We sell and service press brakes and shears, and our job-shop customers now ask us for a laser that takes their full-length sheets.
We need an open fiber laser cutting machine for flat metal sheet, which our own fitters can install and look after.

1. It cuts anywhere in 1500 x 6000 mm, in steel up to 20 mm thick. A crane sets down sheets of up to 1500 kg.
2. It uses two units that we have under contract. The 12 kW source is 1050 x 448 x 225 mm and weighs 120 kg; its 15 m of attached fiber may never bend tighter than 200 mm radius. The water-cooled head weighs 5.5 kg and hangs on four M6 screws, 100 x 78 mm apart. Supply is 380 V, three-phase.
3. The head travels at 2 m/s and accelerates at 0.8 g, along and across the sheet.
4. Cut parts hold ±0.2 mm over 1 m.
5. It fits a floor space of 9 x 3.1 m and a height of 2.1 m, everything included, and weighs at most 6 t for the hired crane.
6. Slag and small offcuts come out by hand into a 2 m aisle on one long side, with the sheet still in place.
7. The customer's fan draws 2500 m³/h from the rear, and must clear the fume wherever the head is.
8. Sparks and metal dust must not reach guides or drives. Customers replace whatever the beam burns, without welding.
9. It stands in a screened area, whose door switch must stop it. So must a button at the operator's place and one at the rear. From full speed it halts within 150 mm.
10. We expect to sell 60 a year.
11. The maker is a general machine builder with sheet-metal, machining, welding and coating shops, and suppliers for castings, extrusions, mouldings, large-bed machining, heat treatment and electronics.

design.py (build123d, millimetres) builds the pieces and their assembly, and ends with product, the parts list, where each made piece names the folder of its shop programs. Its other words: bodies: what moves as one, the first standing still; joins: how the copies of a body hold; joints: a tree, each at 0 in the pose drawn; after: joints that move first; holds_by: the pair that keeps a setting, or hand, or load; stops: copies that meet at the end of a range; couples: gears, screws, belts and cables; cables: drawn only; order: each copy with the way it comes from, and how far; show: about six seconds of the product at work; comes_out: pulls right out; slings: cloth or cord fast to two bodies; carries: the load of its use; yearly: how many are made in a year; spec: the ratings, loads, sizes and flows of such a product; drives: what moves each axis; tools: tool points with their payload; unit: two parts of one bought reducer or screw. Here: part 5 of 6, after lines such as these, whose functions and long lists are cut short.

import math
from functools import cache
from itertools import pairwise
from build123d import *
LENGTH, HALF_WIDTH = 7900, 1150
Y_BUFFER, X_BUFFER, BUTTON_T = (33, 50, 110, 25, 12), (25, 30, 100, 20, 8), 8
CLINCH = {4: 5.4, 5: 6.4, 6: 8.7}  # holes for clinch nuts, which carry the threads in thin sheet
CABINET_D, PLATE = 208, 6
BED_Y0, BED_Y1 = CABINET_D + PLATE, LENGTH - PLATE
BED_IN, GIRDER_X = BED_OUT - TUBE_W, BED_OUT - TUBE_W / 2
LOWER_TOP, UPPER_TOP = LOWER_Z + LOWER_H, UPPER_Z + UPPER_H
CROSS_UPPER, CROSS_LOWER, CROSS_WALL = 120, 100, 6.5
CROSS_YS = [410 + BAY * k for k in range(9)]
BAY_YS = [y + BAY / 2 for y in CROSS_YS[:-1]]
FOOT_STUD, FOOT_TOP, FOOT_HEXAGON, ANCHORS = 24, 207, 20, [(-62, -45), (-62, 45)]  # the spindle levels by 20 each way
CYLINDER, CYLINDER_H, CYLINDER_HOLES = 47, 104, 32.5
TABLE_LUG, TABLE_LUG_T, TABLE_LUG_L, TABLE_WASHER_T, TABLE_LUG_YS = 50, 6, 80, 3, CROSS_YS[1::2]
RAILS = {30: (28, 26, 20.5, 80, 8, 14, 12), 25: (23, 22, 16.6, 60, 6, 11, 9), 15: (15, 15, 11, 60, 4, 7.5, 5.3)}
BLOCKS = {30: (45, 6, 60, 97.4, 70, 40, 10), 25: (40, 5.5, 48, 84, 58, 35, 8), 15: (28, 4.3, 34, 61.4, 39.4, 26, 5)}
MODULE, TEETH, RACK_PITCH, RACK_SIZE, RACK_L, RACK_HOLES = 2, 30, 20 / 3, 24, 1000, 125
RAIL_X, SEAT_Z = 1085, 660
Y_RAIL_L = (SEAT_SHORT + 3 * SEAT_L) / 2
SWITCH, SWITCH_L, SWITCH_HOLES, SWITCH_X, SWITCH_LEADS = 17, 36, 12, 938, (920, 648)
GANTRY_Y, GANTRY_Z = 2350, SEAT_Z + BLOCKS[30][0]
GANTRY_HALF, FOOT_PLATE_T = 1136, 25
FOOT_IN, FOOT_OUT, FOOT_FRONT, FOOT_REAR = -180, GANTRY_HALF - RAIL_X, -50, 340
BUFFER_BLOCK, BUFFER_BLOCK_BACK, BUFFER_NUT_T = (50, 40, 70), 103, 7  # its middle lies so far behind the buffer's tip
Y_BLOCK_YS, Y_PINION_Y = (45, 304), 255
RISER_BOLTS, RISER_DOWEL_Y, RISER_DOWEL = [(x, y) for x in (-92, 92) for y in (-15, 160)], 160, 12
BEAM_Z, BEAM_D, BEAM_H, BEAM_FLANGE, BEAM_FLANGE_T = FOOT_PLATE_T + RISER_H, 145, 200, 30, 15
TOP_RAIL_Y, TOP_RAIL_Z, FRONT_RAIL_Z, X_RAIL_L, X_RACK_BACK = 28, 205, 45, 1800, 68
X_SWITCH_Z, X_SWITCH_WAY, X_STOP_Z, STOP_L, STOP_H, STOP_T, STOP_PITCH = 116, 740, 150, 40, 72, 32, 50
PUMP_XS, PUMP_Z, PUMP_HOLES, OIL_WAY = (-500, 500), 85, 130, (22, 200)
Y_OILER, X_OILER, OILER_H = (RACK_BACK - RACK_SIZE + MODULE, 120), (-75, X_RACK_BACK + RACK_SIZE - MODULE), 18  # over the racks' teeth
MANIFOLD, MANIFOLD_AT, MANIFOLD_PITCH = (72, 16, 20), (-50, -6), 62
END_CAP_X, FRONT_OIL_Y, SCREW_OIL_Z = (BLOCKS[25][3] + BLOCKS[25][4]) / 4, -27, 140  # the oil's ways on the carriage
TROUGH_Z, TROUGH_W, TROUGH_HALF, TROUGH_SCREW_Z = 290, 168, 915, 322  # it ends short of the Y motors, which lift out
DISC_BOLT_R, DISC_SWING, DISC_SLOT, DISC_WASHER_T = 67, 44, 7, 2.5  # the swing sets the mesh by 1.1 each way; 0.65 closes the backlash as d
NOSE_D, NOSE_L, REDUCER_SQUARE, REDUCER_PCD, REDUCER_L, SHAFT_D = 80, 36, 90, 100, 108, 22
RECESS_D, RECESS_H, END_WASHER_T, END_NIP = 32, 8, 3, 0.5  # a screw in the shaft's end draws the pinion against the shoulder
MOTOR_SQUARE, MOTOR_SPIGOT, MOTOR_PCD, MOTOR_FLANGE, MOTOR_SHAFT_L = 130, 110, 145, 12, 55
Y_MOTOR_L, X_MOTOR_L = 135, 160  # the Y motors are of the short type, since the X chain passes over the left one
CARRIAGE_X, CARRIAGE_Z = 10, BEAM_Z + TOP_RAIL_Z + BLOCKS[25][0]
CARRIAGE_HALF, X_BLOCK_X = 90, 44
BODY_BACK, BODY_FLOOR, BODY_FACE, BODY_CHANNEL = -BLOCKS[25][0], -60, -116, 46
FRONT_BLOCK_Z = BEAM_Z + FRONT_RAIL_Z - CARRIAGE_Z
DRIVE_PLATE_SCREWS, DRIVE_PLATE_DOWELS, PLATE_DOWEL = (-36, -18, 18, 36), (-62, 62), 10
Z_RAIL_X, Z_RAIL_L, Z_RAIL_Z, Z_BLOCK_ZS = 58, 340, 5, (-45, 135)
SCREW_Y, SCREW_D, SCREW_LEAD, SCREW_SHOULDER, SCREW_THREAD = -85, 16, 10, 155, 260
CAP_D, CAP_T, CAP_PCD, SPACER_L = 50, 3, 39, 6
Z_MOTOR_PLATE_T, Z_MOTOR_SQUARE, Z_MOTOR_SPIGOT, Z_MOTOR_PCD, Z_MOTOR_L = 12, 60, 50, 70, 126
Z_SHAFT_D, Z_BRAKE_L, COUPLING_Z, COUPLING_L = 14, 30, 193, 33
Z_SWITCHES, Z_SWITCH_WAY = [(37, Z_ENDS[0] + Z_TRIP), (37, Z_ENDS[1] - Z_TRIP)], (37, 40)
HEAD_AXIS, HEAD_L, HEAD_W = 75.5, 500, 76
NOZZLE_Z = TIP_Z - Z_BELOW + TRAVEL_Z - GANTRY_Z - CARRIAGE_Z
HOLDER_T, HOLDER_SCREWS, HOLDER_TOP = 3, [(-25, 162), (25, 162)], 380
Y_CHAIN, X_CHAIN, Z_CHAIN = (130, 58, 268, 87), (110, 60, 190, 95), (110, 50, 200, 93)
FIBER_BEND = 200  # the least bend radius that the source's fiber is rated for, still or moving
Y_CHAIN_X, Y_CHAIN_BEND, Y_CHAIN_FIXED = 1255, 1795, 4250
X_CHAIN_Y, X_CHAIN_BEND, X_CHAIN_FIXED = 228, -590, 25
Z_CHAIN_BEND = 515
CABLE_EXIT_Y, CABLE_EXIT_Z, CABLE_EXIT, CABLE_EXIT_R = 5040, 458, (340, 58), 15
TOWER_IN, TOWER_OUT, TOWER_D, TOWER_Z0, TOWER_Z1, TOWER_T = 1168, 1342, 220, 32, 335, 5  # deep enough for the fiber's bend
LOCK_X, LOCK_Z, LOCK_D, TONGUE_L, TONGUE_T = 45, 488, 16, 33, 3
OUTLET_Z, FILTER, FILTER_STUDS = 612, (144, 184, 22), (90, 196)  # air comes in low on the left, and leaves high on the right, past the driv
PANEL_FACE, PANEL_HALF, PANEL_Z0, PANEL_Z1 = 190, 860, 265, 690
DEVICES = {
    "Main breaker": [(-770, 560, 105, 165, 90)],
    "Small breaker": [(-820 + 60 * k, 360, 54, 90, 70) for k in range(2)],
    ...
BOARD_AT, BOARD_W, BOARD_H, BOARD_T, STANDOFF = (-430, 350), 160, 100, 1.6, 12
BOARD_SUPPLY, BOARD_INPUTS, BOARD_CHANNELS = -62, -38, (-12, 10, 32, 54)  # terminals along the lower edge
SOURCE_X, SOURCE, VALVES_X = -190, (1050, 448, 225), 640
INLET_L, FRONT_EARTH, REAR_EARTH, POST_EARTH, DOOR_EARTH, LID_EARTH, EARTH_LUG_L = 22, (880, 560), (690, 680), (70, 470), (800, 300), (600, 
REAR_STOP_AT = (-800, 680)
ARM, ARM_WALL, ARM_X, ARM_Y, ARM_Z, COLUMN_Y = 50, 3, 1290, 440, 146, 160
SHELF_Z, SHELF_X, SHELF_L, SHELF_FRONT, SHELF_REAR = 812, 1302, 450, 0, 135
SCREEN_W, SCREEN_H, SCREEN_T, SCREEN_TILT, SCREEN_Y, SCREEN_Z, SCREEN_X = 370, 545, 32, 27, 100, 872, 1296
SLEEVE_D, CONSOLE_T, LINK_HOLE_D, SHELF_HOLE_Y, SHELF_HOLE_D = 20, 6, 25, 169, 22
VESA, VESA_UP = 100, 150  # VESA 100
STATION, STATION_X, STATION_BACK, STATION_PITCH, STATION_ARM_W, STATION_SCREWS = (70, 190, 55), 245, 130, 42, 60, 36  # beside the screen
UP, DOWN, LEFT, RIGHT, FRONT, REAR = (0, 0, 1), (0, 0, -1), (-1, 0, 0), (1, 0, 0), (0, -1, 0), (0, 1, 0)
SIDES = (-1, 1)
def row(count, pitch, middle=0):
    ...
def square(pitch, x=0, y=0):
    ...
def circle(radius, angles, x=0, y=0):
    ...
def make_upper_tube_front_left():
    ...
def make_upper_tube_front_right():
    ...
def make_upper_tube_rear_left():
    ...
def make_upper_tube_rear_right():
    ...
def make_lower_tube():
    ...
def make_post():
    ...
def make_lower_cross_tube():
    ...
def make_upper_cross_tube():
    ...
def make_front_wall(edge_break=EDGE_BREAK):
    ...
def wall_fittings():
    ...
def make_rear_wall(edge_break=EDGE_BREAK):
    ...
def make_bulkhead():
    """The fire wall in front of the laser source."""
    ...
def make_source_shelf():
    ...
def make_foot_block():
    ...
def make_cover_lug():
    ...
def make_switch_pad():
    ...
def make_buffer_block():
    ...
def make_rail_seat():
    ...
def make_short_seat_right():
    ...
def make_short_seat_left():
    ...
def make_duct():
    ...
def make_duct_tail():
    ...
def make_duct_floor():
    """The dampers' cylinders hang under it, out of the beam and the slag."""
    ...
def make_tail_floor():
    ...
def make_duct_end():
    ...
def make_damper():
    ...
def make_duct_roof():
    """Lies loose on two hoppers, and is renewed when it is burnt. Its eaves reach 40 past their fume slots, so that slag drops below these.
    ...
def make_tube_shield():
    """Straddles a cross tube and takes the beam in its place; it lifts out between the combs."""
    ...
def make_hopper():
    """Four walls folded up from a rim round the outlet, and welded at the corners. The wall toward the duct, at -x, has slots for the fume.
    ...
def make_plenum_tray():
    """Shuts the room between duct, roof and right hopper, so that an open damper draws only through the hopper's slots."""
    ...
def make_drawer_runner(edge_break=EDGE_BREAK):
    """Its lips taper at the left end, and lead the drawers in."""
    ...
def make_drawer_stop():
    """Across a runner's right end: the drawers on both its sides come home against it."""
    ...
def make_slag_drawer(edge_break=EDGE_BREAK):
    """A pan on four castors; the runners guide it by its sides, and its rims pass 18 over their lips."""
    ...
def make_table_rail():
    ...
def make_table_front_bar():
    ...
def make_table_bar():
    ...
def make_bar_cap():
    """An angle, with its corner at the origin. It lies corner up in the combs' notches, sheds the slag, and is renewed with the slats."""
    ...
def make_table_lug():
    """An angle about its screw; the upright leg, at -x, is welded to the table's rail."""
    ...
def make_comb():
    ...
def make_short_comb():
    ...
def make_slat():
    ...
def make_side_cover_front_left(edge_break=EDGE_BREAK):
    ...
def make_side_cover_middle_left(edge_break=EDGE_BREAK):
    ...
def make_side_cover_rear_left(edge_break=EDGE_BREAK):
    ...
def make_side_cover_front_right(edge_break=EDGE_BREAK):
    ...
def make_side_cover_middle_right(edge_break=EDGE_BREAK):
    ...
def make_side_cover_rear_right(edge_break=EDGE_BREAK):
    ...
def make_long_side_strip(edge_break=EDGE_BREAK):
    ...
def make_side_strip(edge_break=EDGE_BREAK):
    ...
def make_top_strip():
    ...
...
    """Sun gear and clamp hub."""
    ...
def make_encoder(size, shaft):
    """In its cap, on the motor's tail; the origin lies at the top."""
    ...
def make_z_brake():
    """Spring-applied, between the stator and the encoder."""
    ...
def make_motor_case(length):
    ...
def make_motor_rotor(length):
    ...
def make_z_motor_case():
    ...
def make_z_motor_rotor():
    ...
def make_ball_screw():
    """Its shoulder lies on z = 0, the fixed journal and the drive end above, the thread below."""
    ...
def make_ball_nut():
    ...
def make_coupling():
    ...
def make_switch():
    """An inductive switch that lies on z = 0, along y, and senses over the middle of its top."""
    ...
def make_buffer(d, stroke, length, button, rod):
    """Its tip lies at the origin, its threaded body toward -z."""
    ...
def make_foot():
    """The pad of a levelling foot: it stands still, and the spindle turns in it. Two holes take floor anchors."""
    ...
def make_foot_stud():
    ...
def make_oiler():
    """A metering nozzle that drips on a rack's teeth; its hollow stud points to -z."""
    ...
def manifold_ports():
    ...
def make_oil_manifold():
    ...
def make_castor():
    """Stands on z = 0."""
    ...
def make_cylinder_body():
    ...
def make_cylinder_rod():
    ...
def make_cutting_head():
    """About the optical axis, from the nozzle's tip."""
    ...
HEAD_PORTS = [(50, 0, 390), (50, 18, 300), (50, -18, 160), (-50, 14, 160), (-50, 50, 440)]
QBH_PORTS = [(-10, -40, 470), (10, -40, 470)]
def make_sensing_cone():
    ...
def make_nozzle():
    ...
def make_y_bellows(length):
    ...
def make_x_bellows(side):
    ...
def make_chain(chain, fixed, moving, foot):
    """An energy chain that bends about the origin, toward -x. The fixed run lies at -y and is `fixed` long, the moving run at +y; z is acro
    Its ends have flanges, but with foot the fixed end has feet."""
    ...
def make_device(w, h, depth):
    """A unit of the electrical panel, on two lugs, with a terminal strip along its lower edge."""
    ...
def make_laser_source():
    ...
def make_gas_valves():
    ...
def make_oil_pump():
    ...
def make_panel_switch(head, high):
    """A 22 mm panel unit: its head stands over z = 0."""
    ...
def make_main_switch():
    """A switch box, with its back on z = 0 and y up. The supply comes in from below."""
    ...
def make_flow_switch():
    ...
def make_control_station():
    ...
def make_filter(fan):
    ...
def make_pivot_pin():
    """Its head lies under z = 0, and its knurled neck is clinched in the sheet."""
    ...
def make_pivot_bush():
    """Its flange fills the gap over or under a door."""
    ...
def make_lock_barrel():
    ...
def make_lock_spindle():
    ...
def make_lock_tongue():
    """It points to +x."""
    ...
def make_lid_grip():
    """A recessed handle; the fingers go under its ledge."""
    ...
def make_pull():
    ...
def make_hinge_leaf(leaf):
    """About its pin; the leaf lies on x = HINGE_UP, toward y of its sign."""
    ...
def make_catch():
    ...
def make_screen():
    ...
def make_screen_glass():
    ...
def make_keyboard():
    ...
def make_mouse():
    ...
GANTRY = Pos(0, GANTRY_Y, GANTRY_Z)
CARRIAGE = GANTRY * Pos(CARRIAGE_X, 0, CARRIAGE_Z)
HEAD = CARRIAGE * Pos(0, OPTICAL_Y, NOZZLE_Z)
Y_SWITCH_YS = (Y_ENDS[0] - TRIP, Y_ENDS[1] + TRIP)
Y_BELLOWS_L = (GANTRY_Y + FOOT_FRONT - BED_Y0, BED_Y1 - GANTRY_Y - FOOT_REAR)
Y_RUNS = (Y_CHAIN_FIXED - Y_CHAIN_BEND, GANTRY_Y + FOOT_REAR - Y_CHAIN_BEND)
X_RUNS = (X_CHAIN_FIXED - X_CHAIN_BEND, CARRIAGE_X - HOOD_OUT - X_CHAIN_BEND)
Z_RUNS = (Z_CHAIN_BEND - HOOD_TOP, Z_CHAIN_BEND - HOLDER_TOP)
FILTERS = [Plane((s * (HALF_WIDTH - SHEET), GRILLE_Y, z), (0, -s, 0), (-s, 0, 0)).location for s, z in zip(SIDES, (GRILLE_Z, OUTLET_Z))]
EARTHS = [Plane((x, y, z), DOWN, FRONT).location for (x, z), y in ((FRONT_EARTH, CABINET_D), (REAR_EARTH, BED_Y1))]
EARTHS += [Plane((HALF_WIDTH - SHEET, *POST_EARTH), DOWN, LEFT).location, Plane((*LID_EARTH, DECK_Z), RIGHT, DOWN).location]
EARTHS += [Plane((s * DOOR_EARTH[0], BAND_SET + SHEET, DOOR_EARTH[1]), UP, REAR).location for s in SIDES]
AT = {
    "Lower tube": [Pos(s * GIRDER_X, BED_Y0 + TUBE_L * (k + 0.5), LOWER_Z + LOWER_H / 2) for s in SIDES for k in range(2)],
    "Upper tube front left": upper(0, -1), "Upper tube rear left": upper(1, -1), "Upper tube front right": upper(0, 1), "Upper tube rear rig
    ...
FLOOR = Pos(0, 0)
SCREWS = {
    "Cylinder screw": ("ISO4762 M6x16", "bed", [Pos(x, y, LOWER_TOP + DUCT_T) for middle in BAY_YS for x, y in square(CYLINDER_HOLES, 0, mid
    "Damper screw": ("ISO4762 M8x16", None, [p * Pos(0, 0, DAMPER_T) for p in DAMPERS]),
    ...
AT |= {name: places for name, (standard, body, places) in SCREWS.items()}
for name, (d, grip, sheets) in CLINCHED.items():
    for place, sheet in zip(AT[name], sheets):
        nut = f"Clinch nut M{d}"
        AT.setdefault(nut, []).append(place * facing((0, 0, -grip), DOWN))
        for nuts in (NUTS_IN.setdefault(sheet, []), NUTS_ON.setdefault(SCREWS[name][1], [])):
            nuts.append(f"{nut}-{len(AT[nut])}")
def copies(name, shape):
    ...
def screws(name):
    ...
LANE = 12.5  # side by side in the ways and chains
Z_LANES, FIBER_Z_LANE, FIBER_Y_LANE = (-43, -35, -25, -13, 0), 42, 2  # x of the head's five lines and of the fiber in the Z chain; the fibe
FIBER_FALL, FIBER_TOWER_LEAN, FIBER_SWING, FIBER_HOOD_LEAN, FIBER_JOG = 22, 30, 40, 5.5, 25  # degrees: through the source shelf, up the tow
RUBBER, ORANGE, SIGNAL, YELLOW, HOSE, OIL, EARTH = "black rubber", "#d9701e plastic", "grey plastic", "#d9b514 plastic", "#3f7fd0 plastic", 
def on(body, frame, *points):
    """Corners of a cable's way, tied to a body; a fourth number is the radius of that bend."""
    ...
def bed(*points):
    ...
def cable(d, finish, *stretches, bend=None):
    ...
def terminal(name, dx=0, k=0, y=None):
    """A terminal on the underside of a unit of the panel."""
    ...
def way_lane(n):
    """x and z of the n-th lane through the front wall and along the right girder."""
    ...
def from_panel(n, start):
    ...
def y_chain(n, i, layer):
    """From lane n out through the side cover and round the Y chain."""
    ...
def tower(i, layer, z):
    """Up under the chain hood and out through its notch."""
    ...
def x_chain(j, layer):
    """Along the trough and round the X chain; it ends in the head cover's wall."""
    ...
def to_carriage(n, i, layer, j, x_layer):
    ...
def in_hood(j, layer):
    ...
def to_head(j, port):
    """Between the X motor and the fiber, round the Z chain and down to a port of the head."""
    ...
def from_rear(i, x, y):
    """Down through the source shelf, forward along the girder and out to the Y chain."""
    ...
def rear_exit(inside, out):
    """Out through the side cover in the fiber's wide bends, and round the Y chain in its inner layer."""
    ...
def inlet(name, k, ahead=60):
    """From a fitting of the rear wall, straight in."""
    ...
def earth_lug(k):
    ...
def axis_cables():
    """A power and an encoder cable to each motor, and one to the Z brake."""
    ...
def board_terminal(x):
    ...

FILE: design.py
def switch_cables():
    found = []
    for k, s in enumerate(SIDES):
        n, x, z = 8 + k, s * X_SWITCH_WAY, BEAM_Z + X_SWITCH_Z
        run = [(900, FOOT_REAR + 55 + LANE * k, TROUGH_Z - 14), (X_SWITCH_WAY + 60, 280 + 6 * k, TROUGH_Z - 14), (x, 280 + 6 * k, TROUGH_Z - 14), (x, BEAM_D + 40, z), (x, -SWITCH / 2, z, 14),
               (s * (x_switch_xs()[1] - SWITCH_L / 2), -SWITCH / 2, z)]
        found.append(cable(4, RUBBER, from_panel(n, terminal("Computer", 20 + 10 * k)), y_chain(n, k, 0), tower(k, 0, TOWER_Z1 - 50), on("gantry", GANTRY, *run)))
        (y, z), (x, at), (way_x, way_z) = in_hood(4 + k, 1), Z_SWITCHES[k], Z_SWITCH_WAY
        front, lane, high = BODY_FLOOR - SWITCH / 2, 86 - 5 * k, way_z - 2 * s
        found.append(cable(4, RUBBER, from_panel(n + 2, terminal("Computer", 40 + 10 * k)), to_carriage(n + 2, 2 + k, 0, 4 + k, 1),
                           on("carriage", CARRIAGE, (lane, y, z), (lane, 190, z), (lane, 190, high), (lane, 0, high), (way_x, -10, high), (x, front, high, 14), (x, front, at + s * SWITCH_L / 2))))
        for e, y in zip(SIDES, Y_SWITCH_YS):  # along the girder's top and through the front wall
            x, end, z = s * (SWITCH_LEADS[0] + 2.5 * e), y - SWITCH_L / 2, SWITCH_LEADS[1]
            start = terminal("Computer", 70 + 8 * (2 * k + (e > 0)))
            low = start[2] - 30 - 3 * e
            found.append(cable(4, RUBBER, bed(start, (*start[:2], low), (start[0], 60, low), (x, 60, low), (x, 100, z), (x, BED_Y0 + 40, z), (x, BED_Y0 + 100, UPPER_TOP + 3), (x, end - 150, UPPER_TOP + 3),
                                              (s * SWITCH_X, end - 40, GANTRY_Z - 3 - SWITCH / 2), (s * SWITCH_X, end, GANTRY_Z - 3 - SWITCH / 2))))
        x, y, z = PUMP_XS[k] + 52, 190 + 12 * k, BEAM_Z + PUMP_Z
        run = [(900, FOOT_REAR + 55 + LANE * (4 + k), TROUGH_Z - 14), (PUMP_XS[1] + 170, y, TROUGH_Z - 14), (x + 90, y, TROUGH_Z - 14), (x + 40, y, z), (x, y, z)]
        found.append(cable(5, RUBBER, from_panel(n + 4, board_terminal(BOARD_CHANNELS[3] - 3 + 6 * k)), y_chain(n + 4, 4 + k, 0), tower(4 + k, 0, TOWER_Z1 - 50), on("gantry", GANTRY, *run)))
    return found


def fiber():
    """From the source to the head's socket, in a lane of its own in each chain. It is laid last, and tied to the hoses where it meets them."""
    slope, r = lambda angle: math.tan(math.radians(angle)), FIBER_BEND
    outlet = AT["Laser source"][0].position + Vector(SOURCE[0] / 2 + 40, 120, 150)
    inside, out, high = way_lane(0)[0], Y_CHAIN_X + LANE * (FIBER_Y_LANE - 3.5), CABLE_EXIT_Z + 13
    low, rise = high - 70, outlet.Y - r - 50
    rear = bed(tuple(outlet), (inside - (outlet.Z - low) / slope(FIBER_FALL), outlet.Y, outlet.Z), (inside, outlet.Y, low), (inside, rise, low), (inside, rise - 70 / slope(FIBER_JOG), high))
    # One leaning bend leads from the X chain's last link into the Z chain, and ends below that chain's bend with the head down.
    upper, top = in_hood(0, -1)[1], Z_CHAIN_BEND + r
    crest = OPTICAL_Y + r + r * slope(45 - FIBER_HOOD_LEAN / 2)
    lane = crest + (top - upper) * slope(FIBER_HOOD_LEAN)
    hood = on("carriage", CARRIAGE, (FIBER_Z_LANE, lane, upper), (FIBER_Z_LANE, crest, top), (FIBER_Z_LANE, OPTICAL_Y, top))
    head = on("slide", CARRIAGE, (FIBER_Z_LANE, OPTICAL_Y, HOLDER_TOP), (0, OPTICAL_Y, HOLDER_TOP - FIBER_Z_LANE / slope(FIBER_JOG)), (0, OPTICAL_Y, NOZZLE_Z + HEAD_L))
    # It leans out through the tower's notch, swings over the other lines into the trough, and takes the X chain's outer layer.
    y, z, over, lower = FOOT_REAR + r, Y_CHAIN_TOP - GANTRY_Z - 13, TROUGH_Z + X_CHAIN[1] - 10, CARRIAGE_Z + upper - 2 * r
    swing = out - (over - z) * slope(FIBER_TOWER_LEAN)
    join = swing - (y - lane) / slope(FIBER_SWING)
    gantry = on("gantry", GANTRY, (out, y, z), (swing, y, over), (join, lane, over), (join - r, lane, over, 2 * r), (join - 2 * r, lane, lower, 2 * r),
                (X_CHAIN_BEND - r, lane, lower), (X_CHAIN_BEND - r, lane, lower + 2 * r))
    return cable(10, YELLOW, rear, rear_exit(inside, out), gantry, hood, head, bend=r)


def head_lines():
    """Control and sensor leads from the panel; fiber, cooling water and cutting gas from the rear."""
    found = [cable(d, RUBBER, from_panel(14 + k, terminal(name, dx)), to_carriage(14 + k, 6 + k, 0, 1 + k, -1), to_head(1 + k, HEAD_PORTS[4 - k]))
             for k, (d, name, dx) in enumerate(((7, "Computer", 120), (5, "Height controller", 0)))] + [fiber()]
    gas = AT["Gas valves"][0].position + Vector(50, 0, 20)
    starts = [(10, [*inlet("Hose union", 2, 158), (790, 7720, 590)], QBH_PORTS[0]),
              (10, [*inlet("Flow switch", 0, 138), (825, 7740, 590)], HEAD_PORTS[1]),
              (12, [tuple(gas), (780, gas.Y, gas.Z), (780, 7550, gas.Z + 40), (780, 7650, gas.Z + 40)], HEAD_PORTS[2])]
    for k, (d, start, port) in enumerate(starts):
        found.append(cable(d, HOSE, bed(*start), from_rear(5 + k, *start[-1][:2]), tower(5 + k, 1, TOWER_Z1 - 29), x_chain(3 + k, -1), to_head(3 + k, port)))
    out, into = QBH_PORTS[1], HEAD_PORTS[0]  # the water cools the fiber's plug first, then the optics
    return [*found, cable(10, HOSE, on("slide", HEAD, out, (*out[:2], out[2] + 45), (into[0] + 12, into[1], out[2] + 45), (*into[:2], into[2] + 30), into), bend=32)]


def to_rear(n, x, y, z):
    """Along the girder to the rear, and up through the source shelf."""
    way_x, way_z = way_lane(n)
    return bed((way_x, CROSS_YS[5] + 120, way_z), (way_x, CROSS_YS[5] + 320, way_z - 80), (way_x, y - 330, way_z - 80), (x, y, way_z - 80), (x, y, z))

def to_console(n, start, k, *end):
    """Inside the console's arm; k = -1, 0 or 1 keeps three cables apart."""
    (x, z), link, outrigger = way_lane(n), LINK_Z + ARM / 2 + 8 * k, ARM_Z + ARM / 2 + 8 * k
    (u, v), down = circle(4.3, [90 + 120 * k])[0], 878 - 8 * (k + 1)
    return from_panel(n, start) + bed((x, 265, z), (down, 265, z), (down, 265, outrigger), (down, ARM_Y + 15, outrigger), (OUTRIGGER_X1 + 40, ARM_Y + 15, outrigger),
                                      (OUTRIGGER_X1 + 40, LINK_Y1 + 40, link), (ARM_X + 15, LINK_Y1 + 40, link), (ARM_X + 15, ARM_Y - 60, link), (ARM_X + u, ARM_Y - 160, LINK_Z + 14 + v),
                                      (ARM_X + u, COLUMN_Y + v, LINK_Z + 14 + v, 24), (ARM_X + u, COLUMN_Y + v, SHELF_Z - 200), (ARM_X + u, SHELF_HOLE_Y + v, SHELF_Z - 100),
                                      (ARM_X + u, SHELF_HOLE_Y + v, SHELF_Z + 40)) + on("bed", SCREEN, *end)


def supply_lines():
    source, valves = AT["Laser source"][0].position, AT["Gas valves"][0].position
    side, back, behind = source.X + SOURCE[0] / 2, valves.Y + 95, BED_Y1 - 65
    (x, z), breaker, lug, flow = way_lane(22), DEVICES["Main breaker"][0], earth_lug(1), inlet("Flow switch", 0)[0]
    to_source, to_cabinet = [(u, LENGTH, v) for u, v in wall_fittings()[-1][1]]
    plug, station = VESA_UP + 110, VESA_UP - STATION[1] / 2
    return [
        cable(26, RUBBER, bed(to_source, (to_source[0], source.Y + SOURCE[1] / 2, to_source[2]))),
        cable(12, RUBBER, bed((breaker[0], 120, breaker[1] + breaker[3] / 2), (breaker[0], 120, 688), (1040, 120, 688), (1040, 120, z), (x, 150, z)), to_rear(22, 855, 7660, 705),
              bed((855, behind, 705), (to_cabinet[0] + 200, behind, 705), (to_cabinet[0], behind, to_cabinet[2]), to_cabinet)),
        cable(7, EARTH, bed((to_cabinet[0] + 9, *to_cabinet[1:]), (to_cabinet[0] + 9, behind + 15, to_cabinet[2]), (lug[0], behind + 15, lug[2] - 35), (*lug[:2], lug[2] - 35), lug)),
        cable(6, RUBBER, from_panel(34, terminal("Safety relay", -12, 0, 100)), to_rear(34, 790, 7625, 690),  # the rear stop button
              bed((790, behind - 12, 690), (REAR_STOP_AT[0] + 150, behind - 12, 690), (REAR_STOP_AT[0], behind - 12, REAR_STOP_AT[1], 18), (REAR_STOP_AT[0], LENGTH - 45, REAR_STOP_AT[1]))),
        cable(7, RUBBER, from_panel(20, terminal("Computer", 0)), to_rear(20, 760, 7610, 700), bed((side, 7610, 700))),  # the source's control
        cable(6, RUBBER, from_panel(33, terminal("Safety relay", 19)), to_rear(33, 775, 7610, 712), bed((side, 7610, 712))),  # its interlock
        cable(4, RUBBER, bed((flow[0], flow[1], flow[2] + 8), (flow[0], 7770, flow[2] + 8), (flow[0], 7770, 700), (side, 7770, 700))),  # the flow switch, in that interlock
        cable(6, RUBBER, from_panel(32, terminal("Safety relay", -19)), to_rear(32, 860, 7720, 590), bed(inlet("Guard socket", 0)[0])),
        *[cable(5, RUBBER, from_panel(n, start), to_rear(n, 820 + 12 * k, 7610, 675 + 8 * k), bed((valves.X, valves.Y + y, 675 + 8 * k), (valves.X, valves.Y + y, valves.Z + z)))
          for k, (n, start, y, z) in enumerate(((18, terminal("Computer", 10), 60, 130), (19, board_terminal(BOARD_CHANNELS[2]), 0, 100), (21, board_terminal(BOARD_CHANNELS[1]), -60, 100)))],
        *[cable(32, HOSE, bed(*inlet("Water union", k, 200), (inlet("Water union", k)[0][0], source.Y + y, source.Z + 60), (side + 30, source.Y + y, source.Z + 60)), bend=100) for k, y in enumerate((-90, -150))],
        *[cable(12, HOSE, bed(*inlet("Hose union", k, 120), (valves.X + x, 7660, valves.Z + 20), (valves.X + x, back, valves.Z + 20))) for k, x in enumerate((-20, 20))],
        cable(8, HOSE, from_panel(23, terminal("Valve terminal", -35)), to_rear(23, 820, 7760, 630), bed(inlet("Hose union", 3)[0])),
        cable(7, RUBBER, to_console(16, terminal("Computer", -20), 0, (-25, SCREEN_T + 45, 60), (-25, SCREEN_T + 45, plug), (-25, SCREEN_T, plug))),
        cable(5, RUBBER, to_console(36, terminal("Fuse block", 0, 0, 120), 1, (-38, SCREEN_T + 45, 60), (-38, SCREEN_T + 45, plug), (-38, SCREEN_T, plug))),
        cable(7, RUBBER, to_console(35, terminal("Safety relay", 12, 0, 100), -1, (60, STATION_BACK - 25, station - 40), (STATION_X, STATION_BACK - 25, station - 40), (STATION_X, STATION_BACK - 25, station))),
    ]


def damper_hoses():
    """Twin hoses, 2 x 4: along the girder, across in the lee of a cross tube, and under the duct."""
    found = []
    for k, y in enumerate(BAY_YS):
        (x, z), lee, over, under = way_lane(24 + k), CROSS_YS[k] + CROSS_LOWER / 2 + 6, LOWER_TOP + 8, LOWER_TOP - 27
        found.append(cable(8, HOSE, from_panel(24 + k, terminal("Valve terminal", 9 * k - 22)),
                           bed((x, lee, z), (x, lee, over), (BED_IN - 30, lee, over), (BED_IN - 120, lee, under), (0, lee, under), (0, y - CYLINDER / 2, under))))
    return found


def oil_lines():
    """Each pump feeds the two Y blocks and the rack of its side. The right one also feeds the carriage's manifold, and this the four X blocks, the X rack and the ball screw.
    The Z blocks are greased by hand, with the cover's right side off."""
    found, high = [], BEAM_Z + PUMP_Z
    for k, s in enumerate(SIDES):
        x, oiler_x = s * (RAIL_X + OIL_WAY[0]), s * (RAIL_X + Y_OILER[0])
        ends = [(x, OIL_WAY[1] + 2.5 * e, [(x, OIL_WAY[1] + 2.5 * e, -18), (x, middle - e * BLOCKS[30][3] / 2, -18)]) for e, middle in zip(SIDES, Y_BLOCK_YS)]
        ends += [(x - s * 3.3, OIL_WAY[1], [(x - s * 3.3, OIL_WAY[1], -12, 12), (oiler_x + s * 40, Y_OILER[1], -7), (oiler_x + s * 5, Y_OILER[1], -7)])]
        for n, (u, y, end) in enumerate(ends):
            z = high + 8 + 5 * n
            found.append(cable(4, OIL, on("gantry", GANTRY, (PUMP_XS[k] + s * 52, BEAM_D + 20, z), (u, BEAM_D + 20, z), (u, y, z - 90), *end)))
    behind, top = BEAM_D + TROUGH_W + 30, FOOT_PLATE_T + MANIFOLD[2]
    (y, z), low = in_hood(6, -1), TROUGH_Z + X_CHAIN[1] / 2 - 7
    feed, *outlets = [(MANIFOLD_AT[0] + x, MANIFOLD_AT[1], top) for x in manifold_ports()]
    start = [(PUMP_XS[1], BEAM_D + 90, high), (PUMP_XS[1], behind, high), (380, behind, high), (380, behind, low), (300, y, low)]
    found.append(cable(4, OIL, on("gantry", GANTRY, *start), x_chain(6, -1)[2:], on("carriage", CARRIAGE, (-76, y, z), (-76, feed[1], z), (*feed[:2], top + 60), feed)))
    cap, front = X_BLOCK_X + END_CAP_X, FRONT_BLOCK_Z + BLOCKS[25][2] / 2 - 1
    ways = [[(*X_OILER, top + 45), (*X_OILER, 10)], *[[(s * cap, TOP_RAIL_Y, top + 30), (s * cap, TOP_RAIL_Y, -2)] for s in SIDES],
            *[[(s * 2.2, FRONT_OIL_Y, top + 24 - 2 * s), (s * 2.2, FRONT_OIL_Y, -60), (s * (X_BLOCK_X - END_CAP_X), FRONT_OIL_Y, front + 30), (s * (X_BLOCK_X - END_CAP_X), FRONT_OIL_Y, front)] for s in SIDES],
            [(0, -20, SCREW_OIL_Z), (0, SCREW_Y + SCREW_D / 2 + 2, SCREW_OIL_Z)]]
    return found + [cable(4, OIL, on("carriage", CARRIAGE, port, (*port[:2], way[0][2]), *way), bend=12) for port, way in zip(outlets, ways)]


def jumper(d, a, b, drop):
    """A lead between two terminals of the panel, in a loop below them."""
    low = min(a[2], b[2]) - drop
    return cable(d, RUBBER, bed(a, (*a[:2], low), (*b[:2], low), b))


def panel_wiring():
    near = PANEL_FACE - 70
    drives = (("Z drive", 0), ("X drive", 0), ("Y drive", 0), ("Y drive", 1))
    breakers = (("Small breaker", 1), ("Drive breaker", 0), ("Drive breaker", 1), ("Drive breaker", 2))
    top = lambda name, k: (DEVICES[name][k][0], PANEL_FACE - 30, DEVICES[name][k][1] + DEVICES[name][k][3] / 2)
    feed = lambda a, b, k: cable(8, RUBBER, bed(a, (*a[:2], b[2] + 36 + 5 * k), (*b[:2], b[2] + 36 + 5 * k), b))
    fan, fuses = tuple((FILTERS[0] * Pos(-70, 40, FILTER[2] + 25)).position), terminal("Fuse block", -16, 0, 105)
    return [
        jumper(10, terminal("Main breaker", 25), terminal("Contactor", -14), 44), jumper(10, terminal("Contactor", 0, 0, near), terminal("Contactor", 0, 1, near), 44),
        feed(terminal("Main breaker", 5), top("Small breaker", 0), 0), jumper(6, terminal("Small breaker", 0, 0, near + 10), terminal("Power supply", -15, 0, near + 10), 28),
        *[feed(terminal("Contactor", 12 * k - 18, 1, near - 22), top(name, n), k) for k, (name, n) in enumerate(breakers)],
        *[cable(8, RUBBER, bed(a, (*a[:2], low), (a[0] + 60, b[1], low), (*b[:2], low), b))
          for k, (breaker, (name, n)) in enumerate(zip(breakers, drives)) for a, b, low in [(terminal(breaker[0], 0, breaker[1]), terminal(name, 0, n, near - 45), 280 - 9 * k)]],
        *[jumper(5, terminal("Computer", -60 - 10 * k, 0, near + 16), terminal(name, 0, n, near + 16), 24 + 6 * k) for k, (name, n) in enumerate((*drives, ("Valve terminal", 0)))],
        *[jumper(5, terminal("Safety relay", 10 * k - 15, 0, near - 30), terminal(name, -18, n, near - 30), 50 + 6 * k) for k, (name, n) in enumerate(drives)],  # quick stop and safe torque off
        *[jumper(4, terminal("Fuse block", 8 * k - 12, 0, near - 12), terminal(name, 18, n, near - 12), 76 + 5 * k) for k, (name, n) in enumerate(drives)],
        *[jumper(4, terminal("Fuse block", 8 * k - 4, 0, near + 44), terminal(name, 30, 0, near + 44), 30 + 6 * k) for k, name in enumerate(("Height controller", "Valve terminal"))],
        jumper(4, terminal("Safety relay", 6, 0, near + 16), terminal("Computer", -135, 0, near + 16), 34),
        jumper(5, terminal("Computer", 135), terminal("Height controller", -30), 26), jumper(6, terminal("Power supply", 10), terminal("Fuse block", -6), 28),
        jumper(5, terminal("Fuse block", 12), terminal("Computer", -125), 26), jumper(4, terminal("Fuse block", -16), terminal("Safety relay", 12), 44),
        *[jumper(4, terminal("Safety relay", -6 - 6 * k), terminal("Contactor", 14, 1 - k), 22) for k in range(2)],
        jumper(5, terminal("Safety relay", 2, 0, near), board_terminal(BOARD_SUPPLY), 30), jumper(5, terminal("Computer", -110), board_terminal(BOARD_INPUTS), 36),
        cable(4, RUBBER, bed(fuses, (*fuses[:2], 420), (-940, fuses[1], 420), (-1000, fan[1] - 14, fan[2]), (fan[0], fan[1] - 14, fan[2], 12), fan)),
    ]


def earth_wires():
    """From the top of the earth terminals to the power supply, the drives, the bed, the right post, the mains cable and both doors; and from the rear wall to the lid."""
    x, z, w, h, depth = DEVICES["Earth terminals"][0]
    y = PANEL_FACE - 10
    units = [terminal(name, 0, k, y) for name, k in (("Power supply", 0), ("Z drive", 0), ("X drive", 0), ("Y drive", 0), ("Y drive", 1))]
    on_bed, on_rear_wall, on_post, on_lid, *on_doors = [earth_lug(k) for k in range(len(EARTHS))]
    ways = [bed((*unit[:2], high), unit) for unit, high in zip(units, row(5, 6, z + 72))]
    ways += [bed((on_bed[0], y, z + 96), (*on_bed[:2], z + 140), on_bed), bed((1000, y, z + 58), (1000, on_post[1], z + 58), (*on_post[:2], z + 58), on_post),
             bed((1020, y, z + 84), (1020, y, z + 150), (1040, 126, z + 200))]
    for s, door, lug in zip(SIDES, CABINET_DOORS, on_doors):
        ways += [bed((s * 700, y, z + 53), (s * 700, 100, z + 53), (s * 850, 60, z + 53)) + on(door, FLOOR, (*lug[:2], z + 20), lug)]
    slack = [(on_lid[0] + 60, *on_lid[1:]), (on_lid[0] + 160, on_lid[1], 660), (on_rear_wall[0] + 30, on_rear_wall[1] - 20, on_rear_wall[2] - 30), (*on_rear_wall[:2], on_rear_wall[2] - 30)]
    return [*[cable(4, EARTH, bed((u, y, z + h / 2), (u, y, way[0][1].Z)), way) for u, way in zip(row(len(ways), 8, x), ways)], cable(4, EARTH, bed(on_lid, *slack, on_rear_wall))]


CABINET_DOORS, CABINET_LOCKS = ("left door", "right door"), ("left lock", "right lock")
CABLES = axis_cables() + switch_cables() + head_lines() + supply_lines() + damper_hoses() + oil_lines() + panel_wiring() + earth_wires()


if __name__ == "__main__":
    assembly = Compound(children=[
        *copies("Pleated bellows Y front", make_y_bellows(Y_BELLOWS_L[0])),  # Pleated bellows Y front
        *copies("Pleated bellows Y rear", make_y_bellows(Y_BELLOWS_L[1])),  # Pleated bellows Y rear
        *copies("Pleated bellows X left", make_x_bellows(-1)),  # Pleated bellows X left
        *copies("Pleated bellows X right", make_x_bellows(1)),  # Pleated bellows X right
        *copies("Rolling cable chain Y", make_chain(Y_CHAIN, *Y_RUNS, True)),  # Rolling cable chain Y
        *copies("Rolling cable chain X", make_chain(X_CHAIN, *X_RUNS, True)),  # Rolling cable chain X
        *copies("Rolling cable chain Z", make_chain(Z_CHAIN, *Z_RUNS, False)),  # Rolling cable chain Z
        *copies("Lower tube", make_lower_tube()),  # Lower tube
        *copies("Upper tube front left", make_upper_tube_front_left()),  # Upper tube front left
        *copies("Upper tube rear left", make_upper_tube_rear_left()),  # Upper tube rear left
        *copies("Upper tube front right", make_upper_tube_front_right()),  # Upper tube front right
        *copies("Upper tube rear right", make_upper_tube_rear_right()),  # Upper tube rear right
        *copies("Post", make_post()),  # Post
        *copies("Lower cross tube", make_lower_cross_tube()),  # Lower cross tube
        *copies("Upper cross tube", make_upper_cross_tube()),  # Upper cross tube
        *copies("Front wall", make_front_wall()),  # Front wall
        *copies("Rear wall", make_rear_wall()),  # Rear wall
        *copies("Bulkhead", make_bulkhead()),  # Bulkhead
        *copies("Source shelf", make_source_shelf()),  # Source shelf
        *copies("Rail seat", make_rail_seat()),  # Rail seat
        *copies("Short seat left", make_short_seat_left()),  # Short seat left
        *copies("Short seat right", make_short_seat_right()),  # Short seat right
        *copies("Cover lug", make_cover_lug()),  # Cover lug
        *copies("Switch pad", make_switch_pad()),  # Switch pad
        *copies("Buffer block", make_buffer_block()),  # Buffer block
        *copies("Foot block", make_foot_block()),  # Foot block
        *copies("Foot", make_foot()),  # Foot
        *copies("Foot stud", make_foot_stud()),  # Foot stud
        *copies("Foot nut", make_nut(24, 36, 12)),  # Foot nut
        *copies("Duct floor", make_duct_floor()),  # Duct floor
        *copies("Tail floor", make_tail_floor()),  # Tail floor
        *copies("Duct", make_duct()),  # Duct
        *copies("Duct tail", make_duct_tail()),  # Duct tail
        *copies("Duct end", make_duct_end()),  # Duct end
        *copies("Damper", make_damper()),  # Damper
        *copies("Damper cylinder", make_cylinder_body()),  # Damper cylinder
        *copies("Damper rod", make_cylinder_rod()),  # Damper rod
        *copies("Duct roof", make_duct_roof()),  # Duct roof
        *copies("Tube shield", make_tube_shield()),  # Tube shield
        *copies("Hopper", make_hopper()),  # Hopper
        *copies("Drawer runner", make_drawer_runner()),  # Drawer runner
        *copies("Drawer stop", make_drawer_stop()),  # Drawer stop
        *copies("Plenum tray", make_plenum_tray()),  # Plenum tray
        *copies("Slag drawer", make_slag_drawer()),  # Slag drawer
        *copies("Castor", make_castor()),  # Castor
        *copies("Table rail", make_table_rail()),  # Table rail
        *copies("Table front bar", make_table_front_bar()),  # Table front bar
        *copies("Table bar", make_table_bar()),  # Table bar
        *copies("Bar cap", make_bar_cap()),  # Bar cap
        *copies("Table lug", make_table_lug()),  # Table lug
        *copies("Table washer", make_ring(6.4, 17, TABLE_WASHER_T)),  # Table washer
        *copies("Short comb", make_short_comb()),  # Short comb
        *copies("Comb", make_comb()),  # Comb
        *copies("Slat", make_slat()),  # Slat
        *copies("Y rail", make_rail(30, Y_RAIL_L)),  # Y rail
        *copies("Y rack", make_rack(RACK_L)),  # Y rack
        *copies("Short rack", make_rack(RACK_L / 2)),  # Short rack
        *copies("Y switch", make_switch()),  # Y switch
        *copies("Side cover front left", make_side_cover_front_left()),  # Side cover front left
        *copies("Side cover middle left", make_side_cover_middle_left()),  # Side cover middle left
        *copies("Side cover rear left", make_side_cover_rear_left()),  # Side cover rear left
        *copies("Side cover front right", make_side_cover_front_right()),  # Side cover front right
        *copies("Side cover middle right", make_side_cover_middle_right()),  # Side cover middle right
        *copies("Side cover rear right", make_side_cover_rear_right()),  # Side cover rear right
        *copies("Long side strip", make_long_side_strip()),  # Long side strip
        *copies("Side strip", make_side_strip()),  # Side strip
        *copies("Strip nut", make_nut(5, 8, 4.7)),  # Strip nut
        *copies("Post top", make_post_top()),  # Post top
        *copies("Post base", make_post_base()),  # Post base
        *copies("Post side left", make_post_side_left()),  # Post side left
        *copies("Post side right", make_post_side_right()),  # Post side right
        *copies("Post cheek", make_post_cheek()),  # Post cheek
        *copies("Filter fan", make_filter(True)),  # Filter fan
        *copies("Outlet filter", make_filter(False)),  # Outlet filter
        *copies("Filter nut", make_nut(5, 8, 4.7)),  # Filter nut
        *copies("Window plate", make_window_plate()),  # Window plate
        *copies("Window nut", make_nut(5, 8, 4.7)),  # Window nut
        *copies("Exit grommet", make_exit_grommet()),  # Exit grommet
        *copies("Band", make_band()),  # Band
        *copies("Top strip", make_top_strip()),  # Top strip
        *copies("Sill", make_sill()),  # Sill
        *copies("Pull", make_pull()),  # Pull
        *copies("Upper panel", make_upper_panel()),  # Upper panel
        *copies("Lower panel", make_lower_panel()),  # Lower panel
        *copies("Door back left", make_door_back_left()),  # Door back left
        *copies("Door back right", make_door_back_right()),  # Door back right
        *copies("Mullion", make_mullion()),  # Mullion
        *copies("Pivot pin", make_pivot_pin()),  # Pivot pin
        *copies("Pivot bush", make_pivot_bush()),  # Pivot bush
        *copies("Lock barrel", make_lock_barrel()),  # Lock barrel
        *copies("Lock spindle", make_lock_spindle()),  # Lock spindle
        *copies("Lock tongue", make_lock_tongue()),  # Lock tongue
        *copies("Barrel nut", make_nut(LOCK_D, 19, 3)),  # Barrel nut
        *copies("Rear deck", make_rear_deck()),  # Rear deck
        *copies("Rear lid", make_rear_lid()),  # Rear lid
        *copies("Lid grip", make_lid_grip()),  # Lid grip
        *copies("Stop plate", make_stop_plate()),  # Stop plate
        *copies("Stop plate mirrored", make_stop_plate_mirrored()),  # Stop plate mirrored
        *copies("Stop pad", make_stop_pad()),  # Stop pad
        *copies("Y buffer", make_buffer(*Y_BUFFER)),  # Y buffer
        *copies("Buffer nut", make_ring(Y_BUFFER[0], 40, BUFFER_NUT_T)),  # Buffer nut
        *copies("Mounting panel", make_mounting_panel()),  # Mounting panel
        *copies("Relay board", make_relay_board()),  # Relay board
        *copies("Standoff", make_ring(3, 4.2, STANDOFF)),  # Standoff
        *copies("Main breaker", make_device(*DEVICES["Main breaker"][0][2:])),  # Main breaker
        *copies("Small breaker", make_device(*DEVICES["Small breaker"][0][2:])),  # Small breaker
        *copies("Drive breaker", make_device(*DEVICES["Drive breaker"][0][2:])),  # Drive breaker
        *copies("Contactor", make_device(*DEVICES["Contactor"][0][2:])),  # Contactor
        *copies("Safety relay", make_device(*DEVICES["Safety relay"][0][2:])),  # Safety relay
        *copies("Power supply", make_device(*DEVICES["Power supply"][0][2:])),  # Power supply
        *copies("Fuse block", make_device(*DEVICES["Fuse block"][0][2:])),  # Fuse block
        *copies("Computer", make_device(*DEVICES["Computer"][0][2:])),  # Computer
        *copies("Height controller", make_device(*DEVICES["Height controller"][0][2:])),  # Height controller
        *copies("Z drive", make_device(*DEVICES["Z drive"][0][2:])),  # Z drive
        *copies("X drive", make_device(*DEVICES["X drive"][0][2:])),  # X drive
        *copies("Y drive", make_device(*DEVICES["Y drive"][0][2:])),  # Y drive
        *copies("Valve terminal", make_device(*DEVICES["Valve terminal"][0][2:])),  # Valve terminal
        *copies("Earth terminals", make_device(*DEVICES["Earth terminals"][0][2:])),  # Earth terminals
        *copies("Stop button", make_panel_switch(40, 20)),  # Stop button
        *copies("Control station", make_control_station()),  # Control station
        *copies("Main switch", make_main_switch()),  # Main switch
        *copies("Switch nut", make_nut(22, 28, 6)),  # Switch nut
        *copies("Laser source", make_laser_source()),  # Laser source
        *copies("Gas valves", make_gas_valves()),  # Gas valves
        *copies("Hose union", make_inlet(20, 8)),  # Hose union
        *copies("Flow switch", make_flow_switch()),  # Flow switch
        *copies("Guard socket", make_inlet(20, 0)),  # Guard socket
        *copies("Water union", make_inlet(40, 25)),  # Water union
        *copies("Small inlet nut", make_nut(20, 24, 3)),  # Small inlet nut
        *copies("Large inlet nut", make_nut(40, 46, 5)),  # Large inlet nut
        *copies("Earth lug", make_earth_lug()),  # Earth lug
        *copies("Earth washer", make_ring(6.4, 11, 0.7)),  # Earth washer
        *copies("Earth nut", make_nut(6, 10, 5.2)),  # Earth nut
        *copies("Wall grommet", make_grommet(16, PLATE)),  # Wall grommet
        *copies("Shelf grommet", make_grommet(SHELF_HOLE_D, CONSOLE_T)),  # Shelf grommet
        *copies("Tray arm", make_tray_arm()),  # Tray arm
        *copies("Chain tray", make_chain_tray()),  # Chain tray
        *copies("Anchor tray", make_anchor_tray()),  # Anchor tray
        *copies("Glide arm", make_glide_arm()),  # Glide arm
        *copies("Glide shelf", make_glide_shelf()),  # Glide shelf
        *copies("Glide nut", make_nut(5, 8, 4.7)),  # Glide nut
        *copies("Arm pad", make_arm_pad()),  # Arm pad
        *copies("Outrigger", make_outrigger()),  # Outrigger
        *copies("Arm link", make_arm_link()),  # Arm link
        *copies("Column", make_column()),  # Column
        *copies("Arm grommet", make_grommet(LINK_HOLE_D, ARM_WALL)),  # Arm grommet
        *copies("Arm sleeve", make_arm_sleeve()),  # Arm sleeve
        *copies("Arm nut", make_arm_nut()),  # Arm nut
        *copies("Keyboard shelf", make_keyboard_shelf()),  # Keyboard shelf
        *copies("Screen bracket", make_screen_bracket()),  # Screen bracket
        *copies("Station arm", make_station_arm()),  # Station arm
        *copies("Screen", make_screen()),  # Screen
        *copies("Screen glass", make_screen_glass()),  # Screen glass
        *copies("Keyboard", make_keyboard()),  # Keyboard
        *copies("Mouse", make_mouse()),  # Mouse
        *copies("Y block", make_block(30)),  # Y block
        *copies("Foot plate left", make_foot_plate_left()),  # Foot plate left
        *copies("Foot plate right", make_foot_plate_right()),  # Foot plate right
        *copies("Foot guard", make_foot_guard()),  # Foot guard
        *copies("Riser", make_riser()),  # Riser
        *copies("Dowel", make_ring(0, RISER_DOWEL, 30)),  # Dowel
        *copies("Beam", make_beam()),  # Beam
        *copies("End plate left", make_end_plate_left()),  # End plate left
        *copies("End plate right", make_end_plate_right()),  # End plate right
        *copies("Striker", make_striker()),  # Striker
        *copies("X rail", make_rail(25, X_RAIL_L)),  # X rail
        *copies("X rack", make_rack(RACK_L)),  # X rack
        *copies("X stop", make_x_stop()),  # X stop
        *copies("X buffer", make_buffer(*X_BUFFER)),  # X buffer
        *copies("X switch", make_switch()),  # X switch
        *copies("Oil pump", make_oil_pump()),  # Oil pump
        *copies("Rack oiler", make_oiler()),  # Rack oiler
        *copies("Oil manifold", make_oil_manifold()),  # Oil manifold
        *copies("Chain trough", make_chain_trough()),  # Chain trough
        *copies("Chain bracket", make_chain_bracket()),  # Chain bracket
        *copies("Chain hood", make_chain_hood()),  # Chain hood
        *copies("Chain hood lid", make_chain_hood_lid()),  # Chain hood lid
        *copies("Eccentric disc", make_eccentric_disc()),  # Eccentric disc
        *copies("Disc washer", make_ring(6.5, 13.5, DISC_WASHER_T)),  # Disc washer
        *copies("Reducer", make_reducer_case()),  # Reducer
        *copies("Reducer output", make_reducer_output()),  # Reducer output
        *copies("Reducer input", make_reducer_input()),  # Reducer input
        *copies("Pinion", make_pinion()),  # Pinion
        *copies("Key", make_key()),  # Key
        *copies("End washer", make_ring(8.4, 28, END_WASHER_T)),  # End washer
        *copies("Y motor", make_motor_case(Y_MOTOR_L)),  # Y motor
        *copies("Y motor rotor", make_motor_rotor(Y_MOTOR_L)),  # Y motor rotor
        *copies("Y encoder", make_encoder(MOTOR_SQUARE, SHAFT_D)),  # Y encoder
        *copies("X motor", make_motor_case(X_MOTOR_L)),  # X motor
        *copies("X motor rotor", make_motor_rotor(X_MOTOR_L)),  # X motor rotor
        *copies("X encoder", make_encoder(MOTOR_SQUARE, SHAFT_D)),  # X encoder
        *copies("X block", make_block(25)),  # X block
        *copies("Carriage body", make_carriage_body()),  # Carriage body
        *copies("Drive plate", make_drive_plate()),  # Drive plate
        *copies("Plate dowel", make_ring(0, PLATE_DOWEL, 30)),  # Plate dowel
        *copies("Dog", make_dog()),  # Dog
        *copies("Z rail", make_rail(15, Z_RAIL_L)),  # Z rail
        *copies("Z block", make_block(15)),  # Z block
        *copies("Z switch", make_switch()),  # Z switch
        *copies("Z stop", make_z_stop()),  # Z stop
        *copies("Upper support", make_upper_support()),  # Upper support
        *copies("Lower support", make_lower_support()),  # Lower support

        *copies("Thrust bearing inner ring", make_ring(12, 17, 8)),  # Thrust bearing inner ring
        *copies("Thrust bearing outer ring", make_ring(17.2, 28, 8)),  # Thrust bearing outer ring
        *copies("Tail bearing inner ring", make_ring(10, 15.1, 8)),  # Tail bearing inner ring
        *copies("Tail bearing outer ring", make_ring(15.3, 26, 8)),  # Tail bearing outer ring
        *copies("Bearing cap", make_bearing_cap()),  # Bearing cap
        *copies("Spacer", make_ring(12, 16, SPACER_L)),  # Spacer
        *copies("Lock nut", make_nut(12, 19, 8)),  # Lock nut
        *copies("Ball screw", make_ball_screw()),  # Ball screw
        *copies("Ball nut", make_ball_nut()),  # Ball nut
        *copies("Nut housing", make_nut_housing()),  # Nut housing
        *copies("Coupling", make_coupling()),  # Coupling
        *copies("Z motor plate", make_z_motor_plate()),  # Z motor plate
        *copies("Z motor", make_z_motor_case()),  # Z motor
        *copies("Z motor rotor", make_z_motor_rotor()),  # Z motor rotor
        *copies("Z brake", make_z_brake()),  # Z brake
        *copies("Z encoder", make_encoder(Z_MOTOR_SQUARE, Z_SHAFT_D)),  # Z encoder
        *copies("Head plate", make_head_plate()),  # Head plate
        *copies("Chain holder", make_chain_holder()),  # Chain holder
        *copies("Cutting head", make_cutting_head()),  # Cutting head
        *copies("Sensing cone", make_sensing_cone()),  # Sensing cone
        *copies("Nozzle", make_nozzle()),  # Nozzle
        *copies("Hood side left", make_hood_side_left()),  # Hood side left
        *copies("Hood side right", make_hood_side_right()),  # Hood side right
        *copies("Hood lug", make_hood_lug()),  # Hood lug
        *copies("Hood spine", make_hood_spine()),  # Hood spine
        *copies("Hood brace", make_hood_brace()),  # Hood brace
        *copies("Hood door", make_hood_door()),  # Hood door
        *copies("Door catch", make_catch()),  # Door catch
        *copies("Vent panel", make_vent_panel()),  # Vent panel
        *copies("Hinge leaf", make_hinge_leaf(1)),  # Hinge leaf
        *copies("Door leaf", make_hinge_leaf(-1)),  # Door leaf
        *screws("Cylinder screw"),  # Cylinder screw
        *screws("Damper screw"),  # Damper screw
        *screws("Table screw"),  # Table screw
        *screws("Y rail screw"),  # Y rail screw
        *screws("Y rack screw"),  # Y rack screw
        *screws("Y switch screw"),  # Y switch screw
        *screws("Strip stud"),  # Strip stud
        *screws("Cover screw"),  # Cover screw
        *screws("Cabinet screw"),  # Cabinet screw
        *screws("Pull screw"),  # Pull screw
        *screws("Mullion screw"),  # Mullion screw
        *screws("Tongue screw"),  # Tongue screw
        *screws("Filter stud"),  # Filter stud
        *screws("Deck screw"),  # Deck screw
        *screws("Lid screw"),  # Lid screw
        *screws("Stop screw"),  # Stop screw
        *screws("Panel screw"),  # Panel screw
        *screws("Device screw"),  # Device screw
        *screws("Board screw"),  # Board screw
        *screws("Source screw"),  # Source screw
        *screws("Earth screw"),  # Earth screw
        *screws("Earth stud"),  # Earth stud
        *screws("Window stud"),  # Window stud
        *screws("Tray screw"),  # Tray screw
        *screws("Glide screw"),  # Glide screw
        *screws("Glide stud"),  # Glide stud
        *screws("Arm bolt"),  # Arm bolt
        *screws("Screen screw"),  # Screen screw
        *screws("Station screw"),  # Station screw
        *screws("Y anchor screw"),  # Y anchor screw
        *screws("Bed bellows screw"),  # Bed bellows screw
        *screws("Riser screw"),  # Riser screw
        *screws("Striker screw"),  # Striker screw
        *screws("Guard screw"),  # Guard screw
        *screws("Y block screw"),  # Y block screw
        *screws("Beam screw"),  # Beam screw
        *screws("X rail screw"),  # X rail screw
        *screws("X rack screw"),  # X rack screw
        *screws("X stop screw"),  # X stop screw
        *screws("X switch screw"),  # X switch screw
        *screws("Pump screw"),  # Pump screw
        *screws("Trough screw"),  # Trough screw
        *screws("End plate screw"),  # End plate screw
        *screws("Bracket screw"),  # Bracket screw
        *screws("Y chain screw"),  # Y chain screw
        *screws("X anchor screw"),  # X anchor screw
        *screws("Foot bellows screw"),  # Foot bellows screw
        *screws("End bellows screw"),  # End bellows screw
        *screws("Reducer screw"),  # Reducer screw
        *screws("Disc bolt"),  # Disc bolt
        *screws("Motor screw"),  # Motor screw
        *screws("End screw"),  # End screw
        *screws("Top block screw"),  # Top block screw
        *screws("Front block screw"),  # Front block screw
        *screws("Drive plate screw"),  # Drive plate screw
        *screws("Support screw"),  # Support screw
        *screws("Dog screw"),  # Dog screw
        *screws("Manifold screw"),  # Manifold screw
        *screws("Brace screw"),  # Brace screw
        *screws("Z rail screw"),  # Z rail screw
        *screws("Z switch screw"),  # Z switch screw
        *screws("Z stop screw"),  # Z stop screw
        *screws("Cap screw"),  # Cap screw
        *screws("Motor plate screw"),  # Motor plate screw
        *screws("Z motor screw"),  # Z motor screw
        *screws("Hood screw"),  # Hood screw
        *screws("Vent screw"),  # Vent screw
        *screws("Hinge screw"),  # Hinge screw
        *screws("Catch screw"),  # Catch screw
        *screws("X chain screw"),  # X chain screw
        *screws("Z anchor screw"),  # Z anchor screw
        *screws("Carriage bellows screw"),  # Carriage bellows screw
        *screws("Door screw"),  # Door screw
        *screws("Ball nut screw"),  # Ball nut screw
        *screws("Z block screw"),  # Z block screw
        *screws("Housing screw"),  # Housing screw
        *screws("Head screw"),  # Head screw
        *screws("Holder screw"),  # Holder screw
        *screws("Z chain screw"),  # Z chain screw
        *copies("Clinch nut M5", make_clinch_nut(5)),  # Clinch nut M5
        *copies("Clinch nut M4", make_clinch_nut(4)),  # Clinch nut M4
        *copies("Clinch nut M6", make_clinch_nut(6)),  # Clinch nut M6
    ])


# ---------------------------------------------------------------- product
S235, DC01, C45, AL = "mild steel S235", "steel DC01", "steel C45", "aluminium 6061-T6"
WHITE, BLUE, GREY, BLACK = "#f4f4f4 paint", "#4d92cc paint", "#3b3c3e paint", "#232323 paint"
MADE = {
    (S235, GREY): ["Lower tube", "Upper tube front left", "Upper tube rear left", "Upper tube front right", "Upper tube rear right", "Post", "Lower cross tube", "Upper cross tube",
                   "Front wall", "Bulkhead", "Source shelf", "Rail seat", "Short seat left", "Short seat right", "Cover lug", "Switch pad", "Foot block", "Duct floor", "Duct",
                   "Tail floor", "Duct tail", "Duct end", "Buffer block", "Drawer stop", "Damper", "Duct roof", "Plenum tray", "Hopper", "Drawer runner", "Slag drawer", "Tray arm", "Arm pad", "Outrigger",
                   "Table rail", "Table front bar", "Table bar", "Table lug", "Short comb", "Comb"],
    (S235, "blackened steel"): ["Slat", "Bar cap", "Tube shield", "Striker", "Dog"],  # what the beam burns is bare, and its black is mill scale
    (S235, BLACK): ["Stop plate", "Stop plate mirrored", "Stop pad"],
    (S235, WHITE): ["Rear wall", "Arm link", "Column", "Keyboard shelf", "Screen bracket", "Station arm", "Chain bracket", "Hood lug", "Glide arm"],
    (S235, "zinc steel"): ["Chain holder", "Bearing cap", "Arm sleeve", "Mullion"],
    (DC01, WHITE): ["Side cover front left", "Side cover middle left", "Side cover rear left", "Side cover front right", "Side cover middle right", "Side cover rear right",
                    "Post top", "Post base", "Post side left", "Post side right", "Band", "Rear lid", "Chain tray", "Anchor tray", "Chain trough", "Chain hood", "Chain hood lid",
                    "Post cheek", "Door back left", "Door back right", "Hood side left", "Hood side right", "Hood spine", "Hood door"],
    (DC01, BLUE): ["Long side strip", "Side strip", "Top strip", "Sill", "Upper panel", "Lower panel", "Rear deck", "Vent panel"],
    (DC01, BLACK): ["Window plate", "Foot guard"],
    ("galvanised steel DX51D", "zinc steel"): ["Mounting panel", "Glide shelf"],
    (C45, "blackened steel"): ["Eccentric disc"],
    (AL, "aluminium"): ["Foot plate left", "Foot plate right", "Beam", "Hood brace", "X stop", "Z stop", "Carriage body", "Drive plate", "Upper support", "Lower support", "Nut housing", "Z motor plate", "Head plate"],
    (AL, WHITE): ["Riser", "End plate left", "End plate right"],
    ("FR4", "green"): ["Relay board"],
}


def folder(name):
    return name.lower().replace(" ", "_")


def unit(name, material, finish, grams, *threads):
    return {"bought": name, "material": material, "finish": finish, "grams": grams, "threads": [t for group in threads for t in group]}


def tapped(points, way, d, depth, male=False, pitch=None):
    pitch = pitch or {4: 0.7, 5: 0.8, 6: 1, 8: 1.25}[d]
    return [{"male": male, "d": d, "pitch": pitch, "from": list(p), "to": list(Vector(p) + Vector(way) * depth)} for p in points]


def guide(size, part, grams):
    threads = tapped([(x, y, BLOCKS[size][0]) for x, y in square(BLOCKS[size][5])], DOWN, RAILS[size][4], BLOCKS[size][6]) if part == "block" else []
    return unit(f"profile rail and carriage {size}, standard", "bearing steel", "ground steel", grams, threads)


RACK_SET = "helical rack and pinion set, module 2, 30 teeth, hardened and ground, quality 6"
REDUCER = "planetary reducer 5:1, size 90, 120 N m, with a clamp hub and a flange for a 130 motor"
Y_MOTOR = "AC servo motor 1.5 kW, 400 V, 7.2 N m, 3000 rpm at most, 130 flange, 23-bit encoder"
X_MOTOR = "AC servo motor 1 kW, 400 V, 4.8 N m, 3000 rpm at most, 130 flange, 23-bit encoder"
Z_MOTOR_NAME = "AC servo motor 400 W, 400 V, 1.27 N m, 3000 rpm, 60 flange, 23-bit encoder, with a 24 V holding brake"
SCREW_SET, AIR_CYLINDER = "ball screw and nut 16 x 10, thread 260 long, 10.8 kN", "double-acting compact air cylinder, bore 32, stroke 60, long rod tapped M8"
HEAD_NAME = "autofocus fiber laser cutting head 12 kW, QBH, focal length 200, water-cooled"
THRUST, HINGE_NAME, SCREEN_NAME = "angular contact ball bearing 7001, 12 x 28 x 8", "screw-on hinge 80 x 22 with a stop at 90 degrees", "touch screen 24 inch, portrait, 24 V, VESA 100"
switch = unit("inductive proximity switch 24 V, 17 x 17, flush, top-sensing, 5 mm on all metals, normally closed", "PBT-GF30", "#d9a514 plastic", 30)
bellows = lambda size, grams: unit(f"way cover bellows {size} long, flame-resistant, with end frames", "fabric", "#1c1c1c fabric", grams)
chain = lambda size, grams: unit(f"energy chain {size[0]} x {size[1]}, radius {size[2]}, with end brackets", "PA6-GF30", "#202020 plastic", grams)
inlet_thread = lambda d: tapped([(0, 0, 0)], DOWN, d, INLET_L, True, 1.5)
LEVELLING_FOOT, LOCK_NAME = "machine levelling foot 200, 30 kN, with anchor holes and an M24 spindle that turns in the pad", "quarter-turn cabinet lock M16 with a detent, for a key"
buffer_thread = lambda size: tapped([(0, 0, -BUTTON_T - size[1])], DOWN, size[0], size[2], True, 1.5)
device = lambda name, grams, finish="dark grey plastic": unit(name, "PC-ABS V0", finish, grams)
SCREW_FINISHES = {  # the studs' heads are coated with their sheets
    BLUE: ["Strip stud"], WHITE: ["Window stud", "Filter stud", "Earth stud"], "blackened steel": ["Stop screw"],
    "zinc steel": ["End plate screw", "Hood screw", "Vent screw", "Cover screw", "Lid screw", "Deck screw", "Earth screw", "Glide screw", "Glide stud"],
}
BOUGHT = {
    **{name: {"bought": standard} for name, (standard, body, places) in SCREWS.items()},
    **{name: {"bought": SCREWS[name][0], "finish": finish} for finish, names in SCREW_FINISHES.items() for name in names},
    "Foot nut": {"bought": "ISO4035 M24"}, "Strip nut": {"bought": "ISO4032 M5"}, "Window nut": {"bought": "ISO4032 M5"}, "Filter nut": {"bought": "ISO4032 M5"},
    "Glide nut": {"bought": "ISO4032 M5"}, "Earth nut": {"bought": "ISO4032 M6"}, "Arm nut": {"bought": "ISO7040 M12"},
    **{f"Clinch nut M{d}": {"bought": f"CLINCH M{d}"} for d in CLINCH},
    "Dowel": {"bought": f"ISO2338 {RISER_DOWEL}x30"}, "Plate dowel": {"bought": f"ISO2338 {PLATE_DOWEL}x30"}, "Standoff": {"bought": f"STANDOFF M3x{STANDOFF}"},
    "Tail bearing inner ring": {"bought": "BEARING 6000"}, "Tail bearing outer ring": {"bought": "BEARING 6000"},
    "Thrust bearing inner ring": unit(THRUST, "bearing steel", "ground steel", 7), "Thrust bearing outer ring": unit(THRUST, "bearing steel", "ground steel", 16),
    "Table washer": unit("thick washer DIN 7349 M6, 17 x 3", "steel", "zinc steel", 5),
    "Disc washer": unit("wedge-lock washer pair M6, 6.5 x 13.5 x 2.5", "steel", "zinc steel", 2),
    "Lock nut": unit("bearing lock nut M12 x 1, 19 across flats, 8 high, with a locking screw", "steel", "blackened steel", 13, tapped([(0, 0, 0)], UP, 12, 8, False, 1)),
    "Spacer": unit("spacer sleeve 12 x 16 x 6, ground", "steel", "ground steel", 4), "Key": unit("parallel key DIN 6885 6 x 6 x 28", "steel", "bright steel", 8),
    "End washer": unit("shaft end washer 8.4 x 28 x 3, hardened", "steel", "blackened steel", 13),
    "Foot": unit(LEVELLING_FOOT, "cast iron", BLACK, 10400),
    "Foot stud": unit(LEVELLING_FOOT, "steel", "blackened steel", 750, tapped([(0, 0, FOOT_TOP)], DOWN, FOOT_STUD, 130, True, 3)),
    "Y rail": guide(30, "rail", 15000), "Y block": guide(30, "block", 880), "X rail": guide(25, "rail", 5800), "X block": guide(25, "block", 510),
    "Z rail": guide(15, "rail", 490), "Z block": guide(15, "block", 180),
    "Y rack": unit(RACK_SET, "steel", "ground steel", 4100), "X rack": unit(RACK_SET, "steel", "ground steel", 4100), "Short rack": unit(RACK_SET, "steel", "ground steel", 2050),
    "Pinion": unit(RACK_SET, "steel", "ground steel", 690),
